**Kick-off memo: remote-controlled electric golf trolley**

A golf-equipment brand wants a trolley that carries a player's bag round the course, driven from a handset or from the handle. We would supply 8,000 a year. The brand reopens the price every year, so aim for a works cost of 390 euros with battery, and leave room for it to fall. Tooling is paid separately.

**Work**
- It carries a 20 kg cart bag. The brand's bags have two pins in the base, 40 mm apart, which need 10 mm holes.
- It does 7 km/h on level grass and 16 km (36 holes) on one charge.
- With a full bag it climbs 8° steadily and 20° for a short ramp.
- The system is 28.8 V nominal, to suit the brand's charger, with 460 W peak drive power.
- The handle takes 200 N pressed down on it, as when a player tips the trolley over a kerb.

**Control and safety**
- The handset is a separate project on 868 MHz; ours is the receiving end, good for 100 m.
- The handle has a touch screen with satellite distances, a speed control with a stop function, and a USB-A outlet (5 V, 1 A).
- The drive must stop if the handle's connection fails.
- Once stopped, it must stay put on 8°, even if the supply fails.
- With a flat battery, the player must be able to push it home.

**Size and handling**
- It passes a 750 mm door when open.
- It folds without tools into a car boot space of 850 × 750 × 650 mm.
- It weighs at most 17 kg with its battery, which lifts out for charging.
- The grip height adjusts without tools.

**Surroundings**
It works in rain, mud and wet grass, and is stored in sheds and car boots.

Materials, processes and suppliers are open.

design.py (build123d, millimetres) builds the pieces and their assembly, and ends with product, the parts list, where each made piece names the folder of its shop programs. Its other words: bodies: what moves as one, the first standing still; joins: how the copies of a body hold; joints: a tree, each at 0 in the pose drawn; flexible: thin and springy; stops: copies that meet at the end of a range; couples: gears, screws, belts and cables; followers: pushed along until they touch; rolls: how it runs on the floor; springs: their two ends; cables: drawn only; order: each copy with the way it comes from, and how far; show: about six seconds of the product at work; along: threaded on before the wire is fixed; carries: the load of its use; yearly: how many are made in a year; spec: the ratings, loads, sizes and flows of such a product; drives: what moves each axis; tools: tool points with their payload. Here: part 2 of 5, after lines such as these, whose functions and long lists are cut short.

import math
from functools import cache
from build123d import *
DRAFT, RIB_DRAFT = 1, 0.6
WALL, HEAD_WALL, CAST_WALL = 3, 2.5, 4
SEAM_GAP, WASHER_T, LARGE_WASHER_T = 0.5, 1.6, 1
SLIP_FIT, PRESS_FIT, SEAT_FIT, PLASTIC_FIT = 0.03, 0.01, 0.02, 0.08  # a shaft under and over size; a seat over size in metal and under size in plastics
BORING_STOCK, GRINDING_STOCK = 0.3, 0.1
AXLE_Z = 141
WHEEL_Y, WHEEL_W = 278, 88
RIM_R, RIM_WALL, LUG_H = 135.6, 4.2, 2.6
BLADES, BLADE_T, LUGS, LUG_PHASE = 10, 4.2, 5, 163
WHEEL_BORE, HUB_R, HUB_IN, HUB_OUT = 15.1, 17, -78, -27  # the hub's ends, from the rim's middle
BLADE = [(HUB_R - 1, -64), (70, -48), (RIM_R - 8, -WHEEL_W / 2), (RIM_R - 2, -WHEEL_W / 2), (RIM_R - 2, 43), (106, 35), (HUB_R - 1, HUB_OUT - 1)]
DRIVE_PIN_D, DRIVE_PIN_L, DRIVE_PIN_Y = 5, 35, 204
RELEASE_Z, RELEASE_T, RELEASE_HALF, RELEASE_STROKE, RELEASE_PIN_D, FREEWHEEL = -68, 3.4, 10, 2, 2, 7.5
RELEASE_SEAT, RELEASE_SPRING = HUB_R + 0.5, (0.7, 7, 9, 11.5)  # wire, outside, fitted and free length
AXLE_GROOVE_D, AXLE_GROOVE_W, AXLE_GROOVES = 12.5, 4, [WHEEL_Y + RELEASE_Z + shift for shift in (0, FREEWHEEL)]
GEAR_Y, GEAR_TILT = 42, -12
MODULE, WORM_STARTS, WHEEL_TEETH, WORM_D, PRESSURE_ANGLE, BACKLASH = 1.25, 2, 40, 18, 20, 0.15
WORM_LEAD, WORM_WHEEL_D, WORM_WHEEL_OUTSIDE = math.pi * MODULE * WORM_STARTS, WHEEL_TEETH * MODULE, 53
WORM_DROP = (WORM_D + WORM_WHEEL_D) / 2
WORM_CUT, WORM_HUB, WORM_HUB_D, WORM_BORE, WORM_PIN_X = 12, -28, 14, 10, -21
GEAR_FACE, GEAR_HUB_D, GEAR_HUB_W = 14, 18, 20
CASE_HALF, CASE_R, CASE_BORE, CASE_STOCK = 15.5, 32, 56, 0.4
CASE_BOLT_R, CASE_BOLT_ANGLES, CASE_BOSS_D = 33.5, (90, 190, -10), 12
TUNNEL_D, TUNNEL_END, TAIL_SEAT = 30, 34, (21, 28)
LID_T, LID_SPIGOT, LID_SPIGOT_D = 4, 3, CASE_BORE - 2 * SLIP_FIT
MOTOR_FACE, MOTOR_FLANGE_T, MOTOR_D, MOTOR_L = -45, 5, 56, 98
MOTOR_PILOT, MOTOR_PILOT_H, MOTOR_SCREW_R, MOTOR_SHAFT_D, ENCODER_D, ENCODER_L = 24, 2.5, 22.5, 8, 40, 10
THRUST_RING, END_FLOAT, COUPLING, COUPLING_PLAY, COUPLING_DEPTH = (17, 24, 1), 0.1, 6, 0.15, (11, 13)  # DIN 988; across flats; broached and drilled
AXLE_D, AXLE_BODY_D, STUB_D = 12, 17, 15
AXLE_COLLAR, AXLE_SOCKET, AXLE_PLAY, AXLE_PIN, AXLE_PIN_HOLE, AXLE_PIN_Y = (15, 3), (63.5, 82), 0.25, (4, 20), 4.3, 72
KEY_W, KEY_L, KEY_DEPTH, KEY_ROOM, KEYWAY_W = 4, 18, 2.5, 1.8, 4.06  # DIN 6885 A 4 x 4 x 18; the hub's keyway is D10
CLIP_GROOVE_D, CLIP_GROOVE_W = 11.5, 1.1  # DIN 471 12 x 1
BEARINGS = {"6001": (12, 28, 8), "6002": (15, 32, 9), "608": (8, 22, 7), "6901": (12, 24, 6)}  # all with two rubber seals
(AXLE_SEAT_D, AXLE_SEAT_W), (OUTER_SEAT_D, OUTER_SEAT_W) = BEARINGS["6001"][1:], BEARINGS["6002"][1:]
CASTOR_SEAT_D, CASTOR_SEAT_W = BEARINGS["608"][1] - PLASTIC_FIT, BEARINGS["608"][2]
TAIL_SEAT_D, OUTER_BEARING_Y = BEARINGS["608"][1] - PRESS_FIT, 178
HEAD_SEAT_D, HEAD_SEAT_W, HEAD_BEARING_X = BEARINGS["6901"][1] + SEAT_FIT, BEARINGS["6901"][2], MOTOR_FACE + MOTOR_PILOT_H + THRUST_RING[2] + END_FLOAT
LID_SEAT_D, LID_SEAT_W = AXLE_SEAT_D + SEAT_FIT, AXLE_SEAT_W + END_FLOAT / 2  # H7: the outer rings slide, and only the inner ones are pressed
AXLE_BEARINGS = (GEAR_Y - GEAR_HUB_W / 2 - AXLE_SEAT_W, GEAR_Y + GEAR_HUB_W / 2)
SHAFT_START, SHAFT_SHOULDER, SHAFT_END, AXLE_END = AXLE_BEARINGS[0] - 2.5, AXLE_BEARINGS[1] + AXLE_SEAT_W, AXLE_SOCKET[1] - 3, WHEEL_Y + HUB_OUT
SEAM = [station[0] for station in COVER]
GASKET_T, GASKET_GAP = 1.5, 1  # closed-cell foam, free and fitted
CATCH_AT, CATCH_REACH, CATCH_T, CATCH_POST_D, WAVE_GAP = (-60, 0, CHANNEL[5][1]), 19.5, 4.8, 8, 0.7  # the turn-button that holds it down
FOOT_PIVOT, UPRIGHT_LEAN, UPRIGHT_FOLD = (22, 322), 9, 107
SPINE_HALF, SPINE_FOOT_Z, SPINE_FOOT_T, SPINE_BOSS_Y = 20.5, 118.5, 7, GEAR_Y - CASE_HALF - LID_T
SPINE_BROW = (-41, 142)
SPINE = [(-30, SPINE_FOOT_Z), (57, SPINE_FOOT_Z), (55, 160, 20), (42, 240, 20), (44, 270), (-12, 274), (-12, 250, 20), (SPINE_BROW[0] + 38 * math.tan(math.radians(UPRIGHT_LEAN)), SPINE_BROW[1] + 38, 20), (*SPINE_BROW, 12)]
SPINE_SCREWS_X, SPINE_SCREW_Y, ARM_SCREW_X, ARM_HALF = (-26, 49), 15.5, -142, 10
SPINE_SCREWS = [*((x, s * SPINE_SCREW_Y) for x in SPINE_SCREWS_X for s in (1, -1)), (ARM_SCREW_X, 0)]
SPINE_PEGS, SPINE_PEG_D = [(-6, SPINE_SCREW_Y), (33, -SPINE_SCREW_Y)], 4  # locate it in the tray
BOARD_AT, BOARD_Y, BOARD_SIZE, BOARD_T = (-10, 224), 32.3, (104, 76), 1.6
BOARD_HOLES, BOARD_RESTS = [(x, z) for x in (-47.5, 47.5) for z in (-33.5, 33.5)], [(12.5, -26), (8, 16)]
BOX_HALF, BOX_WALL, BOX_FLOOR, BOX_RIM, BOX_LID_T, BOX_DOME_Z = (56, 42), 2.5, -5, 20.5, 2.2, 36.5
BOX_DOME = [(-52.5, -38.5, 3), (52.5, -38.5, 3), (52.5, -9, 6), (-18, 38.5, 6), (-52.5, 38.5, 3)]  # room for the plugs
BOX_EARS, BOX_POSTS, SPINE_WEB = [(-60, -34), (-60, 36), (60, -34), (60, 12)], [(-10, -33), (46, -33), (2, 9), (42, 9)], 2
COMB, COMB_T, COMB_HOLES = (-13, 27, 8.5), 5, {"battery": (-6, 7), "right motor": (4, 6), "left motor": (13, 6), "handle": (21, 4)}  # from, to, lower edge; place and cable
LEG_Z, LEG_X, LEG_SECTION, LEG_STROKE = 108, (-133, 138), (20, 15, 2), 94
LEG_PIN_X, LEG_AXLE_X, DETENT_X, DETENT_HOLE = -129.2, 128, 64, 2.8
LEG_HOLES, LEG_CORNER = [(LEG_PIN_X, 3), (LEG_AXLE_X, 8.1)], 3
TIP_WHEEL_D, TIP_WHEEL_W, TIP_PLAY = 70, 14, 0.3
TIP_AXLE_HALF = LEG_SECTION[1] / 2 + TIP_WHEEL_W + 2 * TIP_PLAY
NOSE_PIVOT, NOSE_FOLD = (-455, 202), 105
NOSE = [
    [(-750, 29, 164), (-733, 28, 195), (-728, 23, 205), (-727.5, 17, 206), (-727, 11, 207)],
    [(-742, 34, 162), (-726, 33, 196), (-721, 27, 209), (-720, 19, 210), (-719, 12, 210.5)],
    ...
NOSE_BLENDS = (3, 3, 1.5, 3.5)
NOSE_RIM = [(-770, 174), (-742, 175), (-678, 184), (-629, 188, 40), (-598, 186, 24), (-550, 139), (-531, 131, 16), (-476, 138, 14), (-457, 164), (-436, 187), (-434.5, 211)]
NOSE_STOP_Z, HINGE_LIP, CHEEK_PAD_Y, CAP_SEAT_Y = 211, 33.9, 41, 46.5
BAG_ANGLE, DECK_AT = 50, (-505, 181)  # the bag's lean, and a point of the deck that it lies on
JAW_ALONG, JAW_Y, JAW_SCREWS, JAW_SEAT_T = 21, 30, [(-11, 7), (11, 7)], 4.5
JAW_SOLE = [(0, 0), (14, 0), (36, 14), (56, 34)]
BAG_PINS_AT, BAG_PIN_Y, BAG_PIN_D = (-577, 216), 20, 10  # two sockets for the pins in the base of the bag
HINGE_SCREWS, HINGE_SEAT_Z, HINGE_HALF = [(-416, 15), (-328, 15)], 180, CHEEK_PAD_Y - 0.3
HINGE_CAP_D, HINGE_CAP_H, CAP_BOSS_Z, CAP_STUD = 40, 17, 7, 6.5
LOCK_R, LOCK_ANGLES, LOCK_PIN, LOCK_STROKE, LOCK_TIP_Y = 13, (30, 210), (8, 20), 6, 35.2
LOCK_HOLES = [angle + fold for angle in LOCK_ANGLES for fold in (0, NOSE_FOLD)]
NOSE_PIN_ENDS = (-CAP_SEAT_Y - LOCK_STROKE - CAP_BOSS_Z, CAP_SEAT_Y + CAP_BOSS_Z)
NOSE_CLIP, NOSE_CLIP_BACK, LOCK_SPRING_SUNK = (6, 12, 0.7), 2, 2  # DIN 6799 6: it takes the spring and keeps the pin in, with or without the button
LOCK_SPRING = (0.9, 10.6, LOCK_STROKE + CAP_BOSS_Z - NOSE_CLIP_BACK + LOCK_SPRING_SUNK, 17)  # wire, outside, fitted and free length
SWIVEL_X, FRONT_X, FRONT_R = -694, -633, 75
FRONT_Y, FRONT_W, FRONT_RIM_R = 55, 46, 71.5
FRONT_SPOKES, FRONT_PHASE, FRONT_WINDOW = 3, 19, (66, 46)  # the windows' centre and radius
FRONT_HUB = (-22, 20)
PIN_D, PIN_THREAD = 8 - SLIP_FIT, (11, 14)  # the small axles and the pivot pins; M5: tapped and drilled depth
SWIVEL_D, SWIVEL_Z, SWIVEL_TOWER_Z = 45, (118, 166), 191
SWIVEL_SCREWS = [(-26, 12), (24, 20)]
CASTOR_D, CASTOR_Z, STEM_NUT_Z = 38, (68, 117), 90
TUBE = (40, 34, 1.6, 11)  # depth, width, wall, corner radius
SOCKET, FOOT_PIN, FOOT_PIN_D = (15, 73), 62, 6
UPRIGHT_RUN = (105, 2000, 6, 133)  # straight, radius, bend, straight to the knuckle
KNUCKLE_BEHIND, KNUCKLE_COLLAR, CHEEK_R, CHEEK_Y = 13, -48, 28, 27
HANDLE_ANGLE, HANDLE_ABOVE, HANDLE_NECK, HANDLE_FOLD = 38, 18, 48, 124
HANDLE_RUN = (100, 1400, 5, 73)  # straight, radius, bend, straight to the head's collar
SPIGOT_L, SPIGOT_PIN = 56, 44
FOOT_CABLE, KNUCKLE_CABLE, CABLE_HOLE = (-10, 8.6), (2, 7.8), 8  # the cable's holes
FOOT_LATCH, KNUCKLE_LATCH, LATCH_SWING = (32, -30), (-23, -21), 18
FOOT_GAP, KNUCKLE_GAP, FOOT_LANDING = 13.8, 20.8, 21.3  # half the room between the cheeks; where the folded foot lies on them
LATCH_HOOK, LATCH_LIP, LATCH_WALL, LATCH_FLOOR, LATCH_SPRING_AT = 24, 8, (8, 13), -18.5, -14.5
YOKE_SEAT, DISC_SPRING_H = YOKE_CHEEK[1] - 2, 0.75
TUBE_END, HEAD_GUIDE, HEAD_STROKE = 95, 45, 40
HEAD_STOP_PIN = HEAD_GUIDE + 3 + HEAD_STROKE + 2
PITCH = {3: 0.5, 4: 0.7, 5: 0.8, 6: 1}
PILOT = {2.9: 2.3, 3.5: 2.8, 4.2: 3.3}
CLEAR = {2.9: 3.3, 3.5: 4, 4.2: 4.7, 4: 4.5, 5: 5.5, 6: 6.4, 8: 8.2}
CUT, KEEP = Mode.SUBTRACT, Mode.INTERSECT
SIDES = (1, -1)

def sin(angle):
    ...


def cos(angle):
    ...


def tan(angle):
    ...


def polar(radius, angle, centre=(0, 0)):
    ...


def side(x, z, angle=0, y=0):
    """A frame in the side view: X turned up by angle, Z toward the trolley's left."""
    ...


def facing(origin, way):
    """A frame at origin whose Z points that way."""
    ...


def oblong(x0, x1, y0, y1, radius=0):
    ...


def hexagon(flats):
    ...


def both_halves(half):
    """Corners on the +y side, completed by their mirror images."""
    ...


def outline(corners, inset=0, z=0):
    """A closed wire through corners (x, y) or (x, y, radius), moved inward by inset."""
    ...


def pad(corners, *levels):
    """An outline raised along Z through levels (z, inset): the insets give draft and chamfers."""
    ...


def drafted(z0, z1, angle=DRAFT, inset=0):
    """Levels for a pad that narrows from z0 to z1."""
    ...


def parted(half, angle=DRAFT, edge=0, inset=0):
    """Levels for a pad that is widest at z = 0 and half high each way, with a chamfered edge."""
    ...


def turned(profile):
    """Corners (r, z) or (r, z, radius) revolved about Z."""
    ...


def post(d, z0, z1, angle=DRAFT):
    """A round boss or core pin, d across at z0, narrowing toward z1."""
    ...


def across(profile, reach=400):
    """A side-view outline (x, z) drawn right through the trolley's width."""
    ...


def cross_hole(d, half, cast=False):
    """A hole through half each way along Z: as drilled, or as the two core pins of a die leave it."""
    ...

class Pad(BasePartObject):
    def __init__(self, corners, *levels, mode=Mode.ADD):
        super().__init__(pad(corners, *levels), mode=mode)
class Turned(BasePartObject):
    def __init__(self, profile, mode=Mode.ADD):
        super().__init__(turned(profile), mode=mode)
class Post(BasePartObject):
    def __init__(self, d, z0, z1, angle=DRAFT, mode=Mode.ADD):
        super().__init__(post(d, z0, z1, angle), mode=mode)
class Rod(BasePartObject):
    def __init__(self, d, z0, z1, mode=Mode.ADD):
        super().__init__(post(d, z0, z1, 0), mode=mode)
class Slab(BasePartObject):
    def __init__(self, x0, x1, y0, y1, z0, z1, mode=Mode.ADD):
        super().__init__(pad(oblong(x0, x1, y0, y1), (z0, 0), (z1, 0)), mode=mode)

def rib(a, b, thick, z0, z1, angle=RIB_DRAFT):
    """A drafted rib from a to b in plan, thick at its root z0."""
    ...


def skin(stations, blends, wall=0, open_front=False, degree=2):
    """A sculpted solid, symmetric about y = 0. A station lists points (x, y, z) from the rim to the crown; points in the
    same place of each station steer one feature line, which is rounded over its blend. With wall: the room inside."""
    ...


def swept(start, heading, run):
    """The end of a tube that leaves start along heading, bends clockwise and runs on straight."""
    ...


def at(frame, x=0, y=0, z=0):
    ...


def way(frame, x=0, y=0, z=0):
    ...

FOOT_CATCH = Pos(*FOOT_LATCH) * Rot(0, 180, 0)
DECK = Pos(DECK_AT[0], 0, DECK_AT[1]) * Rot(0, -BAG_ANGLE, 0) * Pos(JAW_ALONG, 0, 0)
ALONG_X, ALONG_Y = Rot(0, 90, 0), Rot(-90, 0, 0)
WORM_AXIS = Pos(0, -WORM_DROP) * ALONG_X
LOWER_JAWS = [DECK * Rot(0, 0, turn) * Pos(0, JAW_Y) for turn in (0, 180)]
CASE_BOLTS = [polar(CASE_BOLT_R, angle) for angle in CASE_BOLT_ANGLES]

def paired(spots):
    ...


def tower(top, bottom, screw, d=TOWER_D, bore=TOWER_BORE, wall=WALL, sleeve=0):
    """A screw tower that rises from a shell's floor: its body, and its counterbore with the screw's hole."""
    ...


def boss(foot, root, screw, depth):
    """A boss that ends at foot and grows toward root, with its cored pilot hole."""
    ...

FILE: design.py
def make_battery_catch():
    """A turn-button on the cover; shut, its arm lies over the lid's rear edge."""
    with BuildPart() as catch:
        Turned([(0, 0), (8.5, 0), (8.3, CATCH_T), (0, CATCH_T)])
        Pad(oblong(1 - CATCH_REACH, 0, -6, 6, 3), *drafted(0.8, CATCH_T - 0.5))
        Pad(oblong(1.5 - CATCH_REACH, -9, -1.4, 1.4, 1), *drafted(CATCH_T - 1, CATCH_T + 7))
        Post(CATCH_POST_D + 0.4, CATCH_T + 1, -1, RIB_DRAFT, mode=CUT)
    return catch.part


def lock_places(angles):
    return [polar(LOCK_R, angle) for angle in angles]


def make_hinge_block(cast=False):
    """Carries the nose's pivot. Its origin is the pivot; Z runs across the trolley."""
    x0, z0 = NOSE_PIVOT
    face, stop, seat, end = SEAM[0][0] - SEAM_GAP - x0, NOSE_STOP_Z - z0, HINGE_SEAT_Z - z0, HINGE_SCREWS[1][0] + 10 - x0
    knuckle = [(face, stop), (0, stop), (-5, -7), (face - 2, -HINGE_LIP + 6, 1), (face, -HINGE_LIP + 6)]
    tail = [(face - 3, seat), (end, seat), (end, seat + 15, 3), (face - 3, stop - 2)]
    with BuildPart() as block:
        Pad(knuckle, *parted(33, RIB_DRAFT))
        Pad(oblong(face - 3.5, face, -HINGE_LIP, -HINGE_LIP + 9), *parted(19, RIB_DRAFT))  # stops the folded nose
        Pad(oblong(4, face - 2.5, stop - 4.4, stop), *parted(HINGE_HALF - 1, RIB_DRAFT))  # stops the open nose
        Pad(tail, *parted(20.5, RIB_DRAFT))
        for s in SIDES:
            Pad([(5, stop - 4.4, 1), (face - 4, stop - 4.4, 1), (face - 4, -HINGE_LIP + 13, 1), (2, -7, 1)], *drafted(s * 34, s * 2.5, RIB_DRAFT), mode=CUT)
            Pad([(face + 1, seat + 6.4, 1), (end - 3.5, seat + 6.4, 1), (end - 3.5, seat + 12, 1), (face + 1, stop - 6, 1)], *drafted(s * 22, s * 2.5, RIB_DRAFT), mode=CUT)
        Post(19, 0, -HINGE_HALF, RIB_DRAFT)
        Post(22.6, 0, HINGE_HALF, RIB_DRAFT)  # the lifted lock pins ride on its face
        with Locations(*(polar(LOCK_R - 0.5, angle) for angle in LOCK_HOLES)):  # the nose swings round these bosses
            Post(LOCK_PIN[0] + 5.4, 0, HINGE_HALF, RIB_DRAFT)
        with Locations(*lock_places(LOCK_HOLES)):
            Post(LOCK_PIN[0] - 0.3, HINGE_HALF + 1, 13, RIB_DRAFT, mode=CUT)
            if not cast:
                Turned([(0, LOCK_TIP_Y - 4.5), (LOCK_PIN[0] / 2 + 0.15, LOCK_TIP_Y - 2), (LOCK_PIN[0] / 2 + 0.15, HINGE_HALF + 1), (0, HINGE_HALF + 1)], mode=CUT)
        with Locations(*lock_places(LOCK_HOLES[1:])):
            Post(5, -3, 10, mode=CUT)
        with Locations((LOCK_R * cos(LOCK_HOLES[0]), stop - 4.4)):
            Post(4.8, -HINGE_HALF, 10, RIB_DRAFT, mode=CUT)
        add(cross_hole(CLEAR[8], HINGE_HALF, cast), mode=CUT)
        if not cast:
            with Locations(*(Pos(x - x0, seat, y) * ALONG_Y for x, y in paired(HINGE_SCREWS))):
                Rod(5, -1, 8, mode=CUT)
    return block.part


def fork_gap(half):
    """The room between a fork's cheeks, in its latch's frame, less the wall that stops the hinge and seats the spring."""
    floor = Pos(0, LATCH_FLOOR) * ALONG_Y
    wall_top = LATCH_HOOK - LATCH_LIP - LATCH_FLOOR
    gap = floor * pad(oblong(-40, 90, -half, half), *drafted(0, 140, -RIB_DRAFT))
    wall = floor * pad(oblong(*LATCH_WALL, -40, 40), *drafted(-1, wall_top, RIB_DRAFT))
    seat = floor * pad(oblong(LATCH_WALL[0] - 1, LATCH_WALL[0] + 1.5, -3.7, 3.7), *drafted(0.4, wall_top + 1, -RIB_DRAFT))
    return gap - (wall - seat)


def spine_core():
    """The fork for the upright's foot, with the cable's way through its floor."""
    foot, floor = Pos(*FOOT_PIVOT) * Rot(0, 0, -UPRIGHT_LEAN), FOOT_LATCH[1] + LATCH_FLOOR
    return foot * (FOOT_CATCH * fork_gap(FOOT_GAP)).fuse(ALONG_Y * Pos(*FOOT_CABLE) * post(CABLE_HOLE, floor + 1, floor - 14))


def spine_arm():
    """Reaches forward between the motors, so that the handle's leverage comes into the tray at its walls."""
    tip, root = ARM_SCREW_X - 7, SPINE_BROW[0] + 4
    sides = [(tip, SPINE_FOOT_Z), (SPINE[0][0], SPINE_FOOT_Z), (root, SPINE_BROW[1] - 2), (root + 1.5, SPINE_BROW[1] + 14), (tip + 15, SPINE_FOOT_Z + 17, 3), (tip + 13, SPINE_FOOT_Z + SPINE_FOOT_T, 1), (tip, SPINE_FOOT_Z + SPINE_FOOT_T, 1)]
    pocket = [(tip + 16, SPINE_FOOT_Z + 3.5, 1), (root + 2, SPINE_FOOT_Z + 3.5, 1), (root - 3, SPINE_BROW[1] - 3, 1), (root - 2, SPINE_BROW[1] + 9.5, 1), (tip + 18, SPINE_FOOT_Z + 14, 1)]
    with BuildPart() as arm:
        Pad(sides, *parted(ARM_HALF, RIB_DRAFT))
        for s in SIDES:
            Pad(pocket, *drafted(s * (ARM_HALF + 1), s * 2), mode=CUT)
    return arm.part


def make_spine(cast=False):
    """Drawn in the side view, with Z across the trolley."""
    foot = Pos(*FOOT_PIVOT) * Rot(0, 0, -UPRIGHT_LEAN)
    catch = foot * FOOT_CATCH
    landing = [at(foot * Rot(0, 0, UPRIGHT_FOLD), -FOOT_LANDING, rise)[:2] for rise in (32, 14)]
    cheek = [*landing, (*at(foot, -14 * tan(UPRIGHT_FOLD / 2), 14)[:2], 14), (*at(foot, 14, 14)[:2], 8), (*at(catch, -7, 4)[:2], 5), (*at(catch, -7, -6)[:2], 4),
             at(catch, 0, -12)[:2], at(catch, 0, -24)[:2], (landing[0][0], at(foot, -24, -54)[1])]
    front, rear, top = SPINE[0][0] - 1, DETENT_X + 6.5, SPINE_FOOT_Z + SPINE_FOOT_T
    sole = [(front, SPINE_FOOT_Z), (rear, SPINE_FOOT_Z), (rear + SPINE_FOOT_T * tan(UPRIGHT_LEAN), top), (front, top)]
    with BuildPart() as spine:
        Pad(SPINE, *parted(SPINE_HALF - 1))
        for s in SIDES:
            Pad(SPINE, *drafted(s * SPINE_HALF, s * SPINE_WEB, DRAFT, CAST_WALL - 0.5), mode=CUT)
        Pad(sole, *parted(SPINE_HALF + 0.3, RIB_DRAFT))
        Pad(cheek, *parted(SPINE_HALF))
        add(spine_arm())
        add(spine_core(), mode=CUT)
        with Locations(*spine_bolts()):
            for s in SIDES:
                Post(CASE_BOSS_D, 0, s * SPINE_BOSS_Y)
            add(cross_hole(4.6, SPINE_BOSS_Y, True) if cast else cross_hole(5, SPINE_BOSS_Y), mode=CUT)
        with Locations(*box_posts()):
            Post(CLEAR[3.5] + 0.2, SPINE_WEB + 1, -SPINE_WEB - 1, 2, mode=CUT)
        if not cast:
            for frame, d in ((foot, 8), (catch, 5)):
                add(frame * cross_hole(d - SEAT_FIT, SPINE_HALF), mode=CUT)
            for x, y, d in [*spine_foot_holes(), *((*peg, SPINE_PEG_D) for peg in SPINE_PEGS)]:
                add(Pos(x, SPINE_FOOT_Z, -y) * ALONG_Y * post(d, -1, SPINE_FOOT_T + 1, 0), mode=CUT)
    return spine.part


def box_posts():
    return [(BOARD_AT[0] + x, BOARD_AT[1] + z) for x, z in BOX_POSTS]


def spine_foot_holes():
    return [*((x, y, 5) for x, y in SPINE_SCREWS), (DETENT_X, 0, 6)]


def spine_bolts():
    return [polar(CASE_BOLT_R, angle + GEAR_TILT, (0, AXLE_Z)) for angle in CASE_BOLT_ANGLES]


def make_controller_board():
    with BuildPart() as board:
        with BuildSketch():
            RectangleRounded(*BOARD_SIZE, 3)
            with Locations(*on_board(BOARD_HOLES)):
                Circle(1.6, mode=CUT)
        extrude(amount=BOARD_T)
    return board.part


BOX_PLAN = oblong(-BOX_HALF[0], BOX_HALF[0], -BOX_HALF[1], BOX_HALF[1], 5)
COMB_X, COMB_Z = 0.6 - BOX_HALF[0] - COMB_T / 2, (COMB[2] + BOX_RIM) / 2


def on_board(spots):
    return [(x, -z, *more) for x, z, *more in spots]


def comb_outline(inset=0):
    """Across the box's front wall, and out from the board. It tapers, so that the lid wedges it in."""
    low, high, edge = COMB
    return [(-high + inset, BOX_RIM), (-high + inset + 1, edge + inset), (-low - inset - 1, edge + inset), (-low - inset, BOX_RIM)]


def comb_way():
    """The notch that the cables lie in, through both cheeks of the comb's pocket."""
    low, high, edge = COMB
    return pad(oblong(COMB_X - 6, COMB_X + 6, 2 - high, -2 - low), *drafted(edge + 1.5, BOX_RIM + 1, -3))


def make_controller_box():
    """Its floor has no hole: the screws come through the spine into the four posts under it."""
    (low, high, edge), half = COMB, COMB_T / 2
    with BuildPart() as box:
        Pad(BOX_PLAN, *drafted(BOX_RIM, BOX_FLOOR, RIB_DRAFT))
        Pad(oblong(COMB_X - half - 1.8, COMB_X + half, -high - 2, 2 - low, 1), *drafted(BOX_RIM, edge - 2, RIB_DRAFT))
        for x, y in on_board(BOX_EARS):
            ear = Pos(x, y) * Rot(0, 0, 90 - math.copysign(90, x))
            add(ear * pad([(-5.5, -3.2), (3.2, -3.2, 3), (3.2, 3.2, 3), (-5.5, 3.2)], *drafted(BOX_RIM, BOX_RIM - 11, RIB_DRAFT)))
            add(ear * post(5.8, BOX_RIM - 1, BOX_RIM + GASKET_GAP))  # stops the lid when the gasket is squeezed
            add(ear * post(PILOT[2.9], BOX_RIM + GASKET_GAP, BOX_RIM - 9, RIB_DRAFT), mode=CUT)
        Pad(BOX_PLAN, *drafted(BOX_RIM + 1, BOX_FLOOR + 2, RIB_DRAFT, BOX_WALL - 0.3), mode=CUT)
        add([comb_way(), Plane.YZ.offset(COMB_X) * pad(comb_outline(), (-half, 0), (half, 0))], mode=CUT)
        with Locations(*on_board(BOARD_HOLES)):
            Post(6, BOX_FLOOR + 1, 0)
            Post(6, BOX_FLOOR + 1, BOX_FLOOR - 1.5)
            Post(PILOT[2.9], 0, BOX_FLOOR - 0.4, RIB_DRAFT, mode=CUT)
        with Locations(*on_board(BOARD_RESTS)):
            Post(3, BOX_FLOOR + 1, 0)
        with Locations(*on_board(BOX_POSTS)):
            add(boss(SPINE_WEB - BOARD_Y, BOX_FLOOR + 0.5, 3.5, 22))
    return box.part


def make_controller_lid():
    under, dome = BOX_RIM + GASKET_GAP, on_board(BOX_DOME)
    with BuildPart() as lid:
        Pad(BOX_PLAN, *drafted(under, under + BOX_LID_T))
        Pad(dome, *drafted(under + 1, BOX_DOME_Z, 3, -BOX_LID_T))
        Pad(dome, *drafted(under - 1, BOX_DOME_Z - BOX_LID_T, 3), mode=CUT)
        Pad(oblong(COMB_X - COMB_T / 2 - 1.8, -BOX_HALF[0] + 1, -COMB[1] - 2, 2 - COMB[0], 1), *drafted(under, under + BOX_LID_T))  # bears on the comb
        for x, y in on_board(BOX_EARS):
            ear = Pos(x, y) * Rot(0, 0, 90 - math.copysign(90, x))
            add(ear * pad([(-5, -3.6), (3.6, -3.6, 3.4), (3.6, 3.6, 3.4), (-5, 3.6)], *drafted(under, under + BOX_LID_T)))
            add(ear * post(CLEAR[2.9], under + BOX_LID_T + 1, under - 1), mode=CUT)
    return lid.part


def box_gasket_outline():
    """It widens over the comb."""
    x, out = BOX_HALF[0], COMB_X - COMB_T / 2 - 1.5
    return [*BOX_PLAN, (-x, 2 - COMB[0]), (out, 2 - COMB[0], 1), (out, -COMB[1] - 2, 1), (-x, -COMB[1] - 2)]


def make_controller_gasket():
    with BuildPart() as part:
        Pad(box_gasket_outline(), (0, 0), (GASKET_T, 0))
        Pad(BOX_PLAN, (0, BOX_WALL), (GASKET_T, BOX_WALL), mode=CUT)
    return part.part


def comb_holes():
    """Place across the wall, height and diameter; each grips its cable, and is slit to the upper edge."""
    return [(-place, COMB_Z, d) for place, d in COMB_HOLES.values()]


def make_cable_comb():
    with BuildPart() as comb:
        Pad(comb_outline(), (0, 0), (COMB_T, 0))
        for x, y, d in comb_holes():
            with Locations((x, y)):
                Rod(d, 0, COMB_T, mode=CUT)  # the knife slit over it is closed
    return comb.part


def make_anti_tip_leg():
    high, wide, wall = LEG_SECTION
    with BuildPart() as leg:
        with BuildSketch(Plane.YZ.offset(LEG_X[0])):
            RectangleRounded(wide, high, LEG_CORNER)
            RectangleRounded(wide - 2 * wall, high - 2 * wall, LEG_CORNER - wall, mode=CUT)
        extrude(amount=LEG_X[1] - LEG_X[0])
        for x, d in LEG_HOLES:
            with Locations(Pos(x, 0) * ALONG_Y):
                Rod(d, -wide, wide, mode=CUT)
        with Locations((DETENT_X, 0), (DETENT_X - LEG_STROKE, 0)):
            Rod(DETENT_HOLE, 0, high, mode=CUT)
    return leg.part


def make_anti_tip_wheel():
    r, half = TIP_WHEEL_D / 2, TIP_WHEEL_W / 2
    with BuildPart() as wheel:
        Turned([(4.15, 0), (4.25, half), (7.2, half), (7.5, 1.3, 1), (r - 3.3, 1.3, 1), (r - 3, half), (r - 0.3, half, 1.5), (r, 0),
                (r - 0.3, -half, 1.5), (r - 3, -half), (r - 3.3, -1.3, 1), (7.5, -1.3, 1), (7.2, -half), (4.25, -half)])
    return wheel.part


def make_anti_tip_axle():
    return pin_with_threads(TIP_AXLE_HALF)


# ---------------------------------------------------------------- drives and wheels
def case_outline(levels):
    """The round body of gear case and lid, with its three bolt ears."""
    ears = [Rot(0, 0, angle) * pad([(CASE_R - 8, -CASE_BOSS_D / 2 - 3), (CASE_BOLT_R + CASE_BOSS_D / 2, -CASE_BOSS_D / 2 + 0.5, 5),
                                    (CASE_BOLT_R + CASE_BOSS_D / 2, CASE_BOSS_D / 2 - 0.5, 5), (CASE_R - 8, CASE_BOSS_D / 2 + 3)], *levels) for angle in CASE_BOLT_ANGLES]
    return turned([(0, levels[0][0]), *((CASE_R - inset, z) for z, inset in levels), (0, levels[-1][0])]).fuse(*ears)


def worm_tunnel(stock=0):
    """The bore for the worm, along its axis: one seat for the motor's pilot and the head bearing, the cored tunnel, and the seat of the tail bearing."""
    stock, lean = (BORING_STOCK, 0.05) if stock else (0, 0)
    pilot, seat, mouth = HEAD_SEAT_D / 2 - stock, TAIL_SEAT_D / 2 - stock, HEAD_BEARING_X + HEAD_SEAT_W + 0.5
    return WORM_AXIS * turned([(0, MOTOR_FACE - 60), (pilot + 10 * lean, MOTOR_FACE - 60), (pilot, mouth), (HEAD_SEAT_D / 2 - BORING_STOCK - 0.02, mouth), (TAIL_SEAT_D / 2 + 0.15, TAIL_SEAT[0] - 1),
                               (seat, TAIL_SEAT[0] - 0.8 + stock), (seat - lean, TAIL_SEAT[1]), (9, TAIL_SEAT[1]), (8.8, TUNNEL_END - 4), (0, TUNNEL_END - 3)])


def make_gear_case(stock=0):
    """With stock: the casting, before its faces and bores are machined."""
    half, face = CASE_HALF + stock, MOTOR_FACE - 2 * stock
    flange = [(-16, 0), (-15.6, 14, 8), (-6, MOTOR_D / 2, 4), (6, MOTOR_D / 2, 4), (15.6, 14, 8), (16, 0), (15.6, -14, 8), (6, -MOTOR_D / 2, 4), (-6, -MOTOR_D / 2, 4), (-15.6, -14, 8)]
    with BuildPart() as case:
        add(case_outline(parted(half)))
        with Locations(WORM_AXIS):
            Turned([(0, MOTOR_FACE + 2), (TUNNEL_D / 2, MOTOR_FACE + 2), (TUNNEL_D / 2 - 0.5, TAIL_SEAT[1], 3), (11.5, TUNNEL_END - 1.5, 2), (0, TUNNEL_END + 0.5)])
        with BuildPart(mode=Mode.ADD):
            add(WORM_AXIS * Rot(0, 0, 90) * pad(flange, (face - 1, 0), (MOTOR_FACE + MOTOR_FLANGE_T + 1, 0)))
            back = MOTOR_FACE + MOTOR_FLANGE_T
            add(Plane.XZ * pad([(face, -30), (face - 0.3 * bool(stock), 0), (face, 30), (back - 0.3, 30), (back, 0), (back - 0.3, -30)], (0, 0), (70, 0)), mode=KEEP)
        bore = CASE_BORE / 2 - stock
        Turned([(0, -half - 1), (bore, -half - 1), (bore - 0.3 * bool(stock), 0), (bore, half + 1), (0, half + 1)], mode=CUT)
        add(worm_tunnel(stock), mode=CUT)
        with Locations(*CASE_BOLTS):
            Turned([(0, -half - 1), (3, -half - 1), (2.7, 0), (3, half + 1), (0, half + 1)], mode=CUT)
        if not stock:
            with Locations(*(WORM_AXIS * Pos(s * MOTOR_SCREW_R, 0) for s in SIDES)):
                Rod(CLEAR[4], MOTOR_FACE - 1, MOTOR_FACE + MOTOR_FLANGE_T + 1, mode=CUT)
    return case.part


def make_gear_lid(stock=0):
    """Z = 0 is the face that lies on the case. With stock: the casting."""
    inner, lean = GEAR_HUB_W / 2 - CASE_HALF, 0.15 * bool(stock)
    seat, spigot, floor = LID_SEAT_D / 2 - stock, LID_SPIGOT_D / 2 + stock, inner + LID_SEAT_W
    with BuildPart() as lid:
        add(case_outline(drafted(-stock, LID_T, 2)))
        Turned([(0, inner), (17, inner), (17.2, 0.8), (24.3, 0.8), (24.5, -LID_SPIGOT), (spigot - stock - 0.5, -LID_SPIGOT), (spigot, 0.5 + stock - LID_SPIGOT), (spigot + lean, 1), (17, 1), (16.8, floor + 3, 1.5), (0, floor + 3)])
        Turned([(17.15, -1), (24.4, -1), (24.3, 0.8), (17.2, 0.8)], mode=CUT)
        Turned([(0, inner - 1), (seat + stock + 0.4, inner - 1), (seat + stock + 0.4, inner), (seat + lean, inner + 0.4 + stock - lean), (seat, floor), (12, floor), (11.9, floor + 4), (0, floor + 4)], mode=CUT)
        with Locations(*CASE_BOLTS):
            Post(CLEAR[5] + 0.2, -1, LID_T + 1, mode=CUT)
    return lid.part


# Worm and wheel are a matched stock set, since the shop neither grinds a worm's flanks nor hobs a throat
WORM_TIP_D, WORM_ROOT_D = WORM_D + 2 * MODULE, WORM_D - 2.5 * MODULE
WORM_GROOVE = WORM_LEAD / WORM_STARTS / 2 + BACKLASH - 2.5 * MODULE * tan(PRESSURE_ANGLE)  # at its floor


def worm_profile():
    """Corners (r, z) of the blank, from the hub's end."""
    hub, tip = WORM_HUB_D / 2, WORM_TIP_D / 2
    return [(hub - 0.5, WORM_HUB), (hub, WORM_HUB + 0.5), (hub, -WORM_CUT - 2), (tip, -WORM_CUT + 1), (tip, WORM_CUT - 1), (hub, WORM_CUT + 2)]

def stock_worm():
    root, over = WORM_ROOT_D / 2, WORM_TIP_D / 2 + 0.3
    wide = WORM_GROOVE / 2 + (over - root) * tan(PRESSURE_ANGLE)
    groove = Plane.XZ * Face(outline([(root, -WORM_GROOVE / 2), (over, -wide), (over, wide), (root, WORM_GROOVE / 2)]))
    turn = Solid.sweep(groove, Wire([Edge.make_helix(WORM_LEAD, WORM_LEAD, root)]), is_frenet=True)
    with BuildPart() as worm:
        Turned([(WORM_BORE / 2, WORM_HUB), *worm_profile(), (WORM_BORE / 2, WORM_CUT + 2)])
        for start in range(WORM_STARTS):
            for k in range(-2, 2):
                add(Rot(0, 0, start * 360 / WORM_STARTS) * Pos(0, 0, k * WORM_LEAD) * turn, mode=CUT)
        with Locations(Pos(0, 0, WORM_PIN_X) * ALONG_Y):
            Rod(3, -WORM_HUB_D, WORM_HUB_D, mode=CUT)
    return worm.part


def tooth_gap():
    """One gap of the worm wheel, toward -Y: an involute section that follows the worm's thread round its axis, so that the teeth touch along a line."""
    pitch_r, wrap = WORM_WHEEL_D / 2, 120
    base, root = pitch_r * cos(PRESSURE_ANGLE), pitch_r - 1.25 * MODULE
    involute = lambda r: math.degrees(math.sqrt((r / base) ** 2 - 1) - math.acos(base / r))
    half = lambda r: 90 / WHEEL_TEETH + math.degrees(BACKLASH / 2 / pitch_r) - involute(pitch_r) + involute(max(r, base))
    up, down = ([(WORM_DROP - r * cos(half(r)), s * r * sin(half(r))) for r in (root, pitch_r, pitch_r + 1.3 * MODULE)] for s in SIDES)
    section = Face(Wire([Edge.make_three_point_arc(*up), Edge.make_line(up[-1], down[-1]), Edge.make_three_point_arc(*reversed(down)), Edge.make_line(down[0], up[0])]))
    rise = WORM_LEAD * wrap / 360
    gap = Solid.sweep(Plane.XZ * section, Wire([Edge.make_helix(WORM_LEAD, rise, WORM_D / 2)]), is_frenet=True)
    return Plane((0, -WORM_DROP, 0), x_dir=(0, 1, 0), z_dir=(1, 0, 0)) * Pos(0, 0, -rise / 2) * Rot(0, 0, -wrap / 2) * gap


def stock_worm_wheel():
    with BuildPart() as wheel:
        Rod(WORM_WHEEL_OUTSIDE, -GEAR_FACE / 2, GEAR_FACE / 2)
        Torus(WORM_DROP, WORM_D / 2 - MODULE, mode=CUT)  # the throat
        with PolarLocations(0, WHEEL_TEETH, 180 / WHEEL_TEETH):
            add(tooth_gap(), mode=CUT)
        Rod(GEAR_HUB_D, -GEAR_HUB_W / 2, GEAR_HUB_W / 2)
        Rod(AXLE_D + SEAT_FIT, -GEAR_HUB_W, GEAR_HUB_W, mode=CUT)
        Slab(0, AXLE_D / 2 + KEY_ROOM, -KEYWAY_W / 2, KEYWAY_W / 2, -GEAR_HUB_W, GEAR_HUB_W, mode=CUT)
    return wheel.part


WORM_SHAFT_SEATS = [(BEARINGS["6901"][0] + PRESS_FIT, HEAD_BEARING_X, HEAD_BEARING_X + HEAD_SEAT_W), (WORM_BORE - PRESS_FIT, WORM_HUB, TAIL_SEAT[0]), (BEARINGS["608"][0] - PRESS_FIT, *TAIL_SEAT)]


def worm_shaft_profile(stock=0):
    """Corners (r, z) from the motor's end. stock stays on the seats, to be ground."""
    (head, z0, z1), (seat, z2, z3), (tail, _, z4) = ((d / 2 + stock, *span) for d, *span in WORM_SHAFT_SEATS)
    return [(head - 0.4 - stock, z0), (head, z0 + 0.4 + stock), (head, z1), (WORM_HUB_D / 2, z1), (WORM_HUB_D / 2, z2), (seat, z2), (seat, z3), (tail, z3), (tail, z4 - 0.5 - stock), (tail - 0.5 - stock, z4)]


def make_worm_shaft():
    (broached, drilled), r = (HEAD_BEARING_X + depth for depth in COUPLING_DEPTH), (COUPLING + COUPLING_PLAY + 0.05) / 2
    with BuildPart() as shaft:
        Turned([(0, drilled + 0.6 * r), (r, drilled), (r, HEAD_BEARING_X), *worm_shaft_profile(), (0, TAIL_SEAT[1])])
        Pad(hexagon(COUPLING + COUPLING_PLAY), (HEAD_BEARING_X, 0), (broached, 0), mode=CUT)
        with Locations(Pos(0, 0, WORM_PIN_X) * ALONG_Y):
            Rod(3, -WORM_BORE, WORM_BORE, mode=CUT)
    return shaft.part


def gear_shaft_profile(stock=0):
    """Corners (r, z) from the inner end; z counts from the trolley's middle. stock stays on the seat, to be ground."""
    seat, groove, clip, stub = (AXLE_D + PRESS_FIT) / 2 + stock, CLIP_GROOVE_D / 2, AXLE_BEARINGS[0], (AXLE_D - AXLE_PLAY) / 2
    collar, past = AXLE_COLLAR[0] / 2, SHAFT_SHOULDER + AXLE_COLLAR[1]
    return [(seat - 0.5 - stock, SHAFT_START), (seat, SHAFT_START + 0.5 + stock), (seat, clip - CLIP_GROOVE_W), (groove, clip - CLIP_GROOVE_W), (groove, clip), (seat, clip), (seat, SHAFT_SHOULDER),
            (collar, SHAFT_SHOULDER), (collar, past), (stub, past), (stub, SHAFT_END - 1), (stub - 1, SHAFT_END)]


def make_gear_shaft():
    with BuildPart() as shaft:
        Turned([(0, SHAFT_START), *gear_shaft_profile(), (0, SHAFT_END)])
        with BuildSketch(Plane.YZ.offset(AXLE_D / 2 - KEY_DEPTH)):
            with Locations((0, GEAR_Y)):
                SlotOverall(KEY_L, KEY_W, rotation=90)
        extrude(amount=KEY_W, mode=CUT)
        with Locations(Pos(0, 0, AXLE_PIN_Y) * ALONG_Y):
            Rod(AXLE_PIN[0], -AXLE_D, AXLE_D, mode=CUT)
    return shaft.part


def axle_profile(stock=0):
    """Corners (r, z) of the half axle, from its shoulder outward, without the grooves. stock stays on the seats, to be ground."""
    outer, slip = ((STUB_D + fit) / 2 + stock for fit in (PRESS_FIT, -SLIP_FIT))
    past = OUTER_BEARING_Y + OUTER_SEAT_W + 1
    return [(AXLE_BODY_D / 2, OUTER_BEARING_Y), (outer, OUTER_BEARING_Y), (outer, past), (slip, past + 0.5), (slip, AXLE_END - 1 - stock), (slip - 1 - stock, AXLE_END)]


def make_half_axle():
    (mouth, floor), bore = AXLE_SOCKET, AXLE_D / 2
    with BuildPart() as axle:
        Turned([(0, floor + 0.6 * bore), (bore, floor), (bore, mouth), (AXLE_BODY_D / 2, mouth), *axle_profile(), (0, AXLE_END)])
        for y in AXLE_GROOVES:
            Turned(oblong(AXLE_GROOVE_D / 2, STUB_D, y - AXLE_GROOVE_W / 2, y + AXLE_GROOVE_W / 2), mode=CUT)
        for y, d in ((AXLE_PIN_Y, AXLE_PIN_HOLE), (DRIVE_PIN_Y, DRIVE_PIN_D)):
            with Locations(Pos(0, 0, y) * ALONG_Y):
                Rod(d, -STUB_D, STUB_D, mode=CUT)
    return axle.part


def tapped_core(d):
    return round(d - PITCH[d], 1)


def tapped(d, depth, drilled):
    """A blind tapped hole down from z = 0."""
    core = tapped_core(d) / 2
    return turned([(0, 1), (d / 2, 1), (d / 2, -depth), (core, -depth), (core, -drilled), (0, -drilled - core * 0.6)])


def rim_r(z):
    return RIM_R - (z + WHEEL_W / 2) * tan(RIB_DRAFT)


def release_ways(reach=HUB_R + 2):
    """The slot for the catch, in two halves that widen outward from the hub's axis."""
    slot = oblong(-RELEASE_HALF - 0.1, RELEASE_HALF + 0.1, RELEASE_Z - RELEASE_T / 2 - 0.1, RELEASE_Z + RELEASE_T / 2 + 0.1)
    return [Plane.YZ * pad(slot, *drafted(0, s * reach, -0.55)) for s in SIDES]


def make_drive_wheel(cast=False):
    """Z points outward from the middle of the rim."""
    half, bore, floor = WHEEL_W / 2, WHEEL_BORE / 2, RELEASE_T / 2 + 2.8
    hole = [(bore - 0.2, HUB_OUT), (bore - 0.65, RELEASE_Z), (bore - 0.5, HUB_IN)] if cast else [(bore, HUB_OUT), (bore, HUB_IN)]
    with BuildPart() as blades:
        with PolarLocations(0, BLADES):
            add(rib((HUB_R - 3, 0), (RIM_R, 0), BLADE_T + 0.3, BLADE[0][1] - 1, half, 0.55))
        Turned(BLADE, mode=KEEP)
    with BuildPart() as pockets:
        for root, end in ((RELEASE_Z + floor, HUB_OUT + 1), (RELEASE_Z - floor, HUB_IN - 1)):
            lean = abs(end - root) * tan(RIB_DRAFT)
            Turned([(bore + 2.8, root), (HUB_R - 3, root), (HUB_R - 3 + lean, end), (bore + 2.8 - lean, end)])
            with PolarLocations(0, 4, 45):
                add(rib((bore + 1, 0), (HUB_R, 0), 2.8, root, end), mode=CUT)
    with BuildPart() as wheel:
        Turned([(RIM_R, -half), (rim_r(half), half), (RIM_R - RIM_WALL + WHEEL_W * tan(RIB_DRAFT), half), (RIM_R - RIM_WALL, -half)])
        Turned([(HUB_R + 0.4, HUB_IN), (HUB_R + 0.6, BLADE[0][1] + 0.5), (HUB_R, HUB_OUT, 1), *hole])
        add(blades.part)
        add([*pockets.solids(), *release_ways()], mode=CUT)
        pin = DRIVE_PIN_Y - WHEEL_Y + DRIVE_PIN_D / 2
        Pad(oblong(-DRIVE_PIN_D / 2 - 0.1, DRIVE_PIN_D / 2 + 0.1, -HUB_R - 2, HUB_R + 2), *drafted(HUB_IN - 1, pin, RIB_DRAFT), mode=CUT)
    return wheel.part


RELEASE_PIN_X = -RELEASE_SEAT - RELEASE_PIN_D / 2 - 0.1


def make_wheel_catch():
    """The axle runs along Z; the button lies toward +X, and the far edge of the eye sits in the groove."""
    eye, half, button = STUB_D + 0.4, RELEASE_HALF - 0.1, RELEASE_SEAT + RELEASE_SPRING[2]
    shoulder, wide = math.sqrt(RELEASE_SEAT**2 - (RELEASE_HALF + 0.3) ** 2) + RELEASE_STROKE + 0.05, RELEASE_HALF + 2.5
    with BuildPart() as catch:
        Pad(both_halves([(RELEASE_PIN_X - 3.5, half, 4), (shoulder, half), (shoulder, wide), (button + 1, wide)]), *parted(RELEASE_T / 2))
        Pad(oblong(button, button + 3, -wide - 0.5, wide + 0.5, 1), *parted(5))
        Pad(oblong((eye - AXLE_GROOVE_D) / 2 - eye / 2, (eye - AXLE_GROOVE_D) / 2 + eye / 2 + RELEASE_STROKE, -eye / 2, eye / 2, eye / 2 - 0.1), *parted(RELEASE_T, -DRAFT), mode=CUT)
        Pad(oblong(RELEASE_SEAT - RELEASE_STROKE - 1, button, -3.7, 3.7), *parted(RELEASE_T / 2, -DRAFT), mode=CUT)
        with Locations(ALONG_X):
            Post(5, button + 1, button - 3, 8)  # seats the spring
        with Locations((RELEASE_PIN_X, 0)):
            Rod(RELEASE_PIN_D, -RELEASE_T, RELEASE_T, mode=CUT)
    return catch.part


def tread_lugs():
    """The outlines of one pitch of the tread, as (angle round the tyre, lugs in degrees and across)."""
    edge = WHEEL_W / 2 + 1
    chevron = [(-24, edge), (-10, 8), (10, 8), (24, edge), (19.5, edge), (8, 15), (-8, 15), (-19.5, edge)]
    block = [(-15.5, edge), (-6.5, 22), (6.5, 22), (15.5, edge)]
    shoulder = [(-22, 8), (22, 8), (17.5, 20), (-17.5, 20)]
    pad_lug = [(-16.5, 23), (16.5, 23), (10.5, 38), (-10.5, 38)]
    return [(0, chevron), (0, block), (180 / LUGS, shoulder), (180 / LUGS, pad_lug)]


def make_drive_tyre():
    half, top = WHEEL_W / 2, AXLE_Z
    crown = [(RIM_R + 1, -half), (top - 1.4, -half), (top, -6), (top, 6), (top - 1.4, half), (RIM_R + 1, half)]
    with BuildPart() as lugs:
        for angle, corners in tread_lugs():
            for s in SIDES:
                with Locations(*(Rot(0, 0, angle + k * 360 / LUGS) * ALONG_X for k in range(LUGS))):
                    Pad([(s * z, top * sin(a)) for a, z in corners], (RIM_R - 25, 0), (top + 1, 0))
        Turned(crown, mode=KEEP)
    with BuildPart() as tyre:
        Turned([(RIM_R, -half), (top - LUG_H - 0.6, -half), (top - LUG_H, -4), (top, -3), (top, 3), (top - LUG_H, 4), (top - LUG_H - 1.2, half), (rim_r(half), half)])
        add(lugs.part)
    return tyre.part


# ---------------------------------------------------------------- nose and castor
def nose_underside(lift=0):
    """All that lies under the nose's rim."""
    rim = [(x, z + lift, *r) for x, z, *r in NOSE_RIM]
    return across([(-900, rim[0][1]), *rim[1:], (-300, rim[-1][1]), (-300, 0), (-900, 0)])


def nose_pivot_pins():
    """The pivot's hole in each cheek, with the seat of its cap; in the left cheek also the lock pins' holes, in the right one the spring's seat."""
    inner = CHEEK_PAD_Y - 0.3
    pin = turned([(0, inner), (CLEAR[8] / 2, inner), (CLEAR[8] / 2, CAP_SEAT_Y), (HINGE_CAP_D / 2, CAP_SEAT_Y), (HINGE_CAP_D / 2 + 1, 140), (0, 140)])
    left = pin.fuse(*(Pos(x, y) * post(LOCK_PIN[0] + 0.2, inner, CAP_SEAT_Y + 1, 0) for x, y in lock_places(LOCK_ANGLES)))
    return [side(*NOSE_PIVOT) * left, side(*NOSE_PIVOT) * Rot(0, 180, 0) * pin.fuse(post(LOCK_SPRING[1] + 0.6, CAP_SEAT_Y + 1, CAP_SEAT_Y - LOCK_SPRING_SUNK))]


def jaw_screw_seats():
    return [jaw * Pos(x, y) for jaw in LOWER_JAWS for x, y in JAW_SCREWS]


def bag_sockets():
    return [facing((BAG_PINS_AT[0], s * BAG_PIN_Y, BAG_PINS_AT[1]), way(DECK, 1)) for s in SIDES]


def make_nose(cast=False):
    x0, z0 = NOSE_PIVOT
    with BuildPart() as ribs:
        add([rib((-745, s * 8), (-540, s * 8), 2.6, 245, 170, 0.5) for s in SIDES])
        add([rib((x, -50), (x, 50), 2.6, 245, 170, 0.5) for x in (-645, -600, -565)])
        add(across([(-760, 200), (-650, 200), (-600, 204), (-545, 168), (-500, 168), (-500, 260), (-760, 260)]), mode=KEEP)
    with BuildPart() as room:
        add(skin(NOSE, NOSE_BLENDS, WALL))
        Pad(oblong(x0 + 12, x0 + 40, -CHEEK_PAD_Y - 1, CHEEK_PAD_Y + 1), *drafted(NOSE_STOP_Z, 150, -RIB_DRAFT))
        add(ribs.part, mode=CUT)
        add([Pos(SWIVEL_X + x, y) * boss(SWIVEL_TOWER_Z, 240, 4.2, 44) for x, y in paired(SWIVEL_SCREWS)], mode=CUT)
        round_the_cap = across([(x0 - 19.9, z0 + 31), (x0 - 19.3, z0 - 19, 19), (x0 + 31, z0 - 19), (x0 + 31, z0 + 31)])
        add([pad(oblong(x0 - 20, x0 + 30, s * CHEEK_PAD_Y, s * 49), (z0 - 20, 0.35), (z0 + 30, -0.1)) & round_the_cap for s in SIDES], mode=CUT)
        under_jaws = DECK * pad(oblong(-18, 18, -50, 50), (-JAW_SEAT_T, 0), (0, 0))
        add([under_jaws & pad(oblong(DECK_AT[0] + 4, DECK_AT[0] + 25, s * (JAW_Y + 1), s * 49), *drafted(240, 160, RIB_DRAFT)) for s in SIDES], mode=CUT)
    with BuildPart() as nose:
        add(skin(NOSE, NOSE_BLENDS))
        add(nose_underside(), mode=CUT)
        add(room.part, mode=CUT)
        add(nose_pivot_pins(), mode=CUT)
        if not cast:
            with Locations(*jaw_screw_seats()):
                Rod(CLEAR[3.5], -JAW_SEAT_T - 1, 2, mode=CUT)
            with Locations(*bag_sockets()):
                Rod(BAG_PIN_D, -WALL - 3, 3, mode=CUT)
    return nose.part


def make_hinge_cap():
    """Screws onto the nose pin by its insert; only the left one has pins in its two outer bosses."""
    r, h = HINGE_CAP_D / 2 - 0.3, HINGE_CAP_H
    with BuildPart() as room:
        Turned([(0, -1), (r - 1.95, -1), (r - 2.6, h - 4.8, 5), (0, h - 2)])
        Post(11.4, h, CAP_BOSS_Z, mode=CUT)
        with Locations(*lock_places(LOCK_ANGLES)):
            Post(LOCK_PIN[0] + 4.6, h, 0.5, mode=CUT)
    with BuildPart() as cap:
        Turned([(0, 0), (r, 0), (r - 0.6, h - 3, 7), (0, h)])
        add(room.part, mode=CUT)
        Rod(6, CAP_BOSS_Z, h - 2.2, mode=CUT)
        with Locations(*lock_places(LOCK_ANGLES)):
            Post(LOCK_PIN[0] + 0.05, 0, LOCK_TIP_Y + LOCK_PIN[1] - CAP_SEAT_Y, 0.55, mode=CUT)
        with Locations(*(polar(LOCK_R - 1.2, angle) for angle in LOCK_ANGLES)):
            Post(5, CAP_BOSS_Z, h - 4.4, mode=CUT)
    return cap.part


def nose_pin_profile(end):
    """Corners (r, z) of one end of the nose pin, from the tip of its M5 stud; end: the shoulder's z."""
    out, r = math.copysign(1, end), PIN_D / 2
    return [(r, end + out * z) for r, z in ((2, CAP_STUD), (2.5, CAP_STUD - 0.5), (2.5, 1.5), (1.9, 1.5), (1.9, 0), (r - 0.4, 0), (r, -0.4))]


def make_nose_pin():
    right, left = (nose_pin_profile(end) for end in NOSE_PIN_ENDS)
    with BuildPart() as pin:
        Turned([(0, right[0][1]), *right, *reversed(left), (0, left[0][1])])
        groove = NOSE_PIN_ENDS[0] + NOSE_CLIP_BACK
        Turned(oblong(NOSE_CLIP[0] / 2, PIN_D, groove - NOSE_CLIP[2] - 0.1, groove), mode=CUT)
    return pin.part


def strap_slot():
    return Pos(0, 51, 49) * ALONG_Y * pad(oblong(-16, 16, -2.5, 2.5, 1.5), (0, 0.1), (50, -0.5))


def make_lower_jaw():
    """X runs along the bag, Y outward, Z up from the deck."""
    outer = [*JAW_SOLE, (55, 63), (50, 64), (36, 46, 30), (13, 29, 2)]
    inner = [(2.6, -1), (16, -1), (40, 12), (53.6, 28), (52.6, 61), (51.4, 61.2), (38, 43.7, 32), (14.9, 27.2)]
    plan = [(20, -6), (20, 12), (31, 12, 2), (28, 46, 20), (22.5, 58), (-22.5, 58), (-28, 46, 20), (-31, 12, 2), (-20, 12), (-20, -6)]
    with BuildPart() as room:
        add(Plane.YZ * pad(inner, (-40, 0), (40, 0)))
        Pad(plan, *drafted(-2, 66, DRAFT, HEAD_WALL), mode=KEEP)
        add([Pos(x, y) * boss(0, 34, 3.5, 12) for x, y in JAW_SCREWS], mode=CUT)
        add([rib((x, -1), (x, y - 2), 5, 34, 0) for x, y in JAW_SCREWS], mode=CUT)
    with BuildPart() as jaw:
        add(Plane.YZ * pad(outer, (-40, 0), (40, 0)))
        Pad(plan, *drafted(-2, 66), mode=KEEP)
        add(room.part, mode=CUT)
        add(strap_slot(), mode=CUT)
    return jaw.part


def make_swivel_housing(stock=0):
    """With stock: the moulding, before its seats are bored."""
    low, high = SWIVEL_Z
    r, seat, wide = SWIVEL_D / 2, CASTOR_SEAT_D, CASTOR_SEAT_W
    bore = seat / 2 - stock
    plan = both_halves([(-38, 24, 6), (37, 33, 8)])
    with BuildPart() as housing:
        Turned([(0, low), (r - 0.6, low, 1.5), (r, high + 1), (0, high + 1)])
        Pad(plan, *drafted(high + 14, high, 5))
        Pad(plan, *drafted(high + 15, high + WALL, 5, WALL - 0.5), mode=CUT)
        Turned([(seat / 2 + 3.4, low + WALL, 1), (r - 3.5, low + WALL, 1), (r - 2.8, high + 4), (seat / 2 + 2.7, high + 4)], mode=CUT)
        Turned([(0, low - 1), (bore, low - 1), (bore, low + wide), (9.7, low + wide), (10.1, high + WALL - wide), (bore, high + WALL - wide), (bore, high + 5), (0, high + 5)], mode=CUT)
        for x, y in paired(SWIVEL_SCREWS):
            body, hole = tower(SWIVEL_TOWER_Z, high, 4.2, 12.6, 8.4)
            add(Pos(x, y) * body)
            add(Pos(x, y) * hole, mode=CUT)
    return housing.part


def castor_core():
    """The hollow of the castor's post, from below: the nut's pocket, the stem's hole and the room round its sleeve."""
    low, high = (z - FRONT_R for z in CASTOR_Z)
    r = CASTOR_D / 2 - 3.5
    pocket = turned([(0, low - 5), (r + 0.2, low - 5), (r - 0.5, high - 4.2, 1), (8, high - 4.2, 1), (7.6, STEM_NUT_Z - FRONT_R), (4.35, STEM_NUT_Z - FRONT_R), (4.05, high + 2), (0, high + 2)])
    webs = [Rot(0, 0, turn) * rib((6, 0), (r + 1, 0), 2.6, high - 2, STEM_NUT_Z - FRONT_R + 2) for turn in range(0, 360, 90)]
    return ALONG_Y * pocket.cut(*webs)


def make_castor_body(cast=False):
    """Drawn in the side view from the foot of its stem's axis at axle height; Z runs along the axle."""
    low, high = (z - FRONT_R for z in CASTOR_Z)
    trail, r = FRONT_X - SWIVEL_X, CASTOR_D / 2
    arm = [(10, low + 1), (trail - 6, -13, 10), (trail + 15, -13, 10), (trail + 15, 10, 10), (10, high - 5)]
    pocket = [(12, low + 3.6), (trail - 6, -10.2, 7), (trail + 12, -10.2, 7), (trail + 12, 8, 7), (12, high - 9)]
    column = ALONG_Y * turned([(0, low - 1), (r - 1, low, 1.5), (r, high - 1, 1), (6, high - 0.2), (6, SWIVEL_Z[0] - FRONT_R), (0, SWIVEL_Z[0] - FRONT_R)])
    with BuildPart() as body:
        Pad(arm, *parted(13, edge=1))
        for s in SIDES:
            Pad(pocket, *drafted(s * 14, s * 2), mode=CUT)
        add(column)
        reach = FRONT_Y + FRONT_HUB[0]
        with Locations((trail, 0)):
            Turned([(0, -reach), (6, -reach), (6.1, 1.5 - reach), (7.4, 2 - reach), (8, 0), (7.4, reach - 2), (6.1, reach - 1.5), (6, reach), (0, reach)])
            add(cross_hole(PIN_D - PLASTIC_FIT, reach, cast), mode=CUT)
        add(castor_core(), mode=CUT)
    return body.part


FRONT_AXLE_HALF = FRONT_Y + FRONT_HUB[1] + 0.3
KNUCKLE_PIN_HALF = YOKE_SEAT + WASHER_T + DISC_SPRING_H


def pin_with_threads(half):
    r = PIN_D / 2
    with BuildPart() as pin:
        Turned([(0, -half), (r - 0.4, -half), (r, 0.4 - half), (r, half - 0.4), (r - 0.4, half), (0, half)])
        for turn in (0, 180):
            with Locations(Rot(turn, 0, 0) * Pos(0, 0, half)):
                add(tapped(5, *PIN_THREAD), mode=CUT)
    return pin.part


def make_front_axle():
    return pin_with_threads(FRONT_AXLE_HALF)


def make_front_wheel(stock=0):
    """With stock: the moulding, before its seats are bored."""
    half, r = FRONT_W / 2, FRONT_RIM_R
    (low, high), (centre, window), seat, wide = FRONT_HUB, FRONT_WINDOW, CASTOR_SEAT_D, CASTOR_SEAT_W
    bore = seat / 2 - stock
    with BuildPart() as spokes:
        Turned([(13, -1.5), (r - 2, -1.5), (r - 2, 1.5), (13, 1.5)])
        with PolarLocations(centre, FRONT_SPOKES):
            Turned([(0, -11), (window + 2.4, -11), (window + 2.8, 0), (window + 2.4, 16), (0, 16)])
            Turned([(0, -12), (window + 0.3, -12), (window, 0), (window + 0.4, 17), (0, 17)], mode=CUT)
        Turned([(13, -9), (r - 1.5, -9), (r - 1.5, 15), (36, 9), (13, 15)], mode=KEEP)
    with BuildPart() as wheel:
        Turned([(r, -half + 1), (r - 0.5, half - 1), (r - 2.6, half - 1), (r - 4, 8), (r - 4.4, 0), (r - 4, -8), (r - 2.4, -half + 1)])
        Turned([(bore, low), (seat / 2 + 2.8, low), (seat / 2 + 3.2, 0), (seat / 2 + 2.8, high), (bore, high), (bore, high - wide), (10.1, high - wide), (9.8, 0), (10.1, low + wide), (bore, low + wide)])
        add(spokes.part)
    return wheel.part


def make_front_tyre():
    half, r, rim = FRONT_W / 2, FRONT_R, FRONT_RIM_R
    grooves = [corner for z in (-8, 0, 8) for corner in ((r, z - 1.2), (r - 1, z - 0.6), (r - 1, z + 0.6), (r, z + 1.2))]
    with BuildPart() as tyre:
        Turned([(rim - 1, -half), (r - 1.6, -half, 1.5), (r, -13, 20), *grooves, (r, 13, 20), (r - 1.6, half, 1.5), (rim - 1.5, half), (rim - 1.5, half - 1), (rim - 0.5, half - 1), (rim, -half + 1), (rim - 1, -half + 1)])
    return tyre.part


def make_front_cap():
    with BuildPart() as cap:
        Turned([(2.7, 0), (5.8, 0), (6, 3), (12.5, 1.8), (13.5, 0.6), (15.5, 0.6), (15.4, 3.6, 1.8), (5.6, 6.4), (5.2, 3.5), (2.7, 3.5)])
    return cap.part


# ---------------------------------------------------------------- upright, knuckle and bag support
def tube_section(grow=0, apex=0):
    """The tubes' section, deep along X; apex drafts its flat ends for a die that parts across it."""
    deep, wide, radius = TUBE[0] / 2 + grow, TUBE[1] / 2 + grow, TUBE[3] + grow
    if not apex:
        return oblong(-deep, deep, -wide, wide, radius)
    return [(deep, 0), (deep - apex, wide, radius), (apex - deep, wide, radius), (-deep, 0), (apex - deep, -wide, radius), (deep - apex, -wide, radius)]


def sleeve(grow, apex, start, end, lead=0):
    """A cast collar or spigot along Y, drafted from the die's parting at its sides and ends; lead chamfers its end."""
    section, step = tube_section(grow, apex), math.copysign(1, end - start)
    levels = [(start - step, 0), *([(end - 2 * lead * step, 0), (end + step, 1.5 * lead)] if lead else [(end + step, 0)])]
    return ALONG_Y * pad(section, *levels) & pad(oblong(-40, 40, start, end), *parted(30, RIB_DRAFT))


def swept_tube(start, run, end):
    """A tube from start along Y that bends toward X and ends end past the run's last point."""
    first, radius, bend, last = run
    with BuildPart() as tube:
        with BuildLine():
            lead = Line((0, start), (0, first))
            arc = JernArc(lead @ 1, lead % 1, radius, -bend)
            Line(arc @ 1, arc @ 1 + arc % 1 * (last + end))
        with BuildSketch(Plane.XZ.offset(-start)):
            RectangleRounded(TUBE[0], TUBE[1], TUBE[3])
            RectangleRounded(TUBE[0] - 2 * TUBE[2], TUBE[1] - 2 * TUBE[2], TUBE[3] - TUBE[2], mode=CUT)
        sweep()
    return tube.part


def tube_end(run):
    return Pos(*swept((0, 0), 90, run)) * Rot(0, 0, -run[2])


def make_upright():
    with BuildPart() as tube:
        add(swept_tube(SOCKET[0] + CAST_WALL, UPRIGHT_RUN, KNUCKLE_COLLAR))
        with Locations((0, FOOT_PIN)):
            Rod(FOOT_PIN_D, -30, 30, mode=CUT)
        with Locations(tube_end(UPRIGHT_RUN) * Pos(0, KNUCKLE_COLLAR - SPIGOT_PIN)):
            Rod(5, -30, 30, mode=CUT)
    return tube.part


def make_handle_tube():
    end = tube_end(HANDLE_RUN)
    with BuildPart() as tube:
        add(swept_tube(HANDLE_NECK, HANDLE_RUN, TUBE_END))
        with Locations((0, HANDLE_NECK + SPIGOT_PIN)):
            Rod(5, -30, 30, mode=CUT)
        with Locations(end * Pos(0, HEAD_STOP_PIN)):
            Rod(4, -30, 30, mode=CUT)
    return tube.part
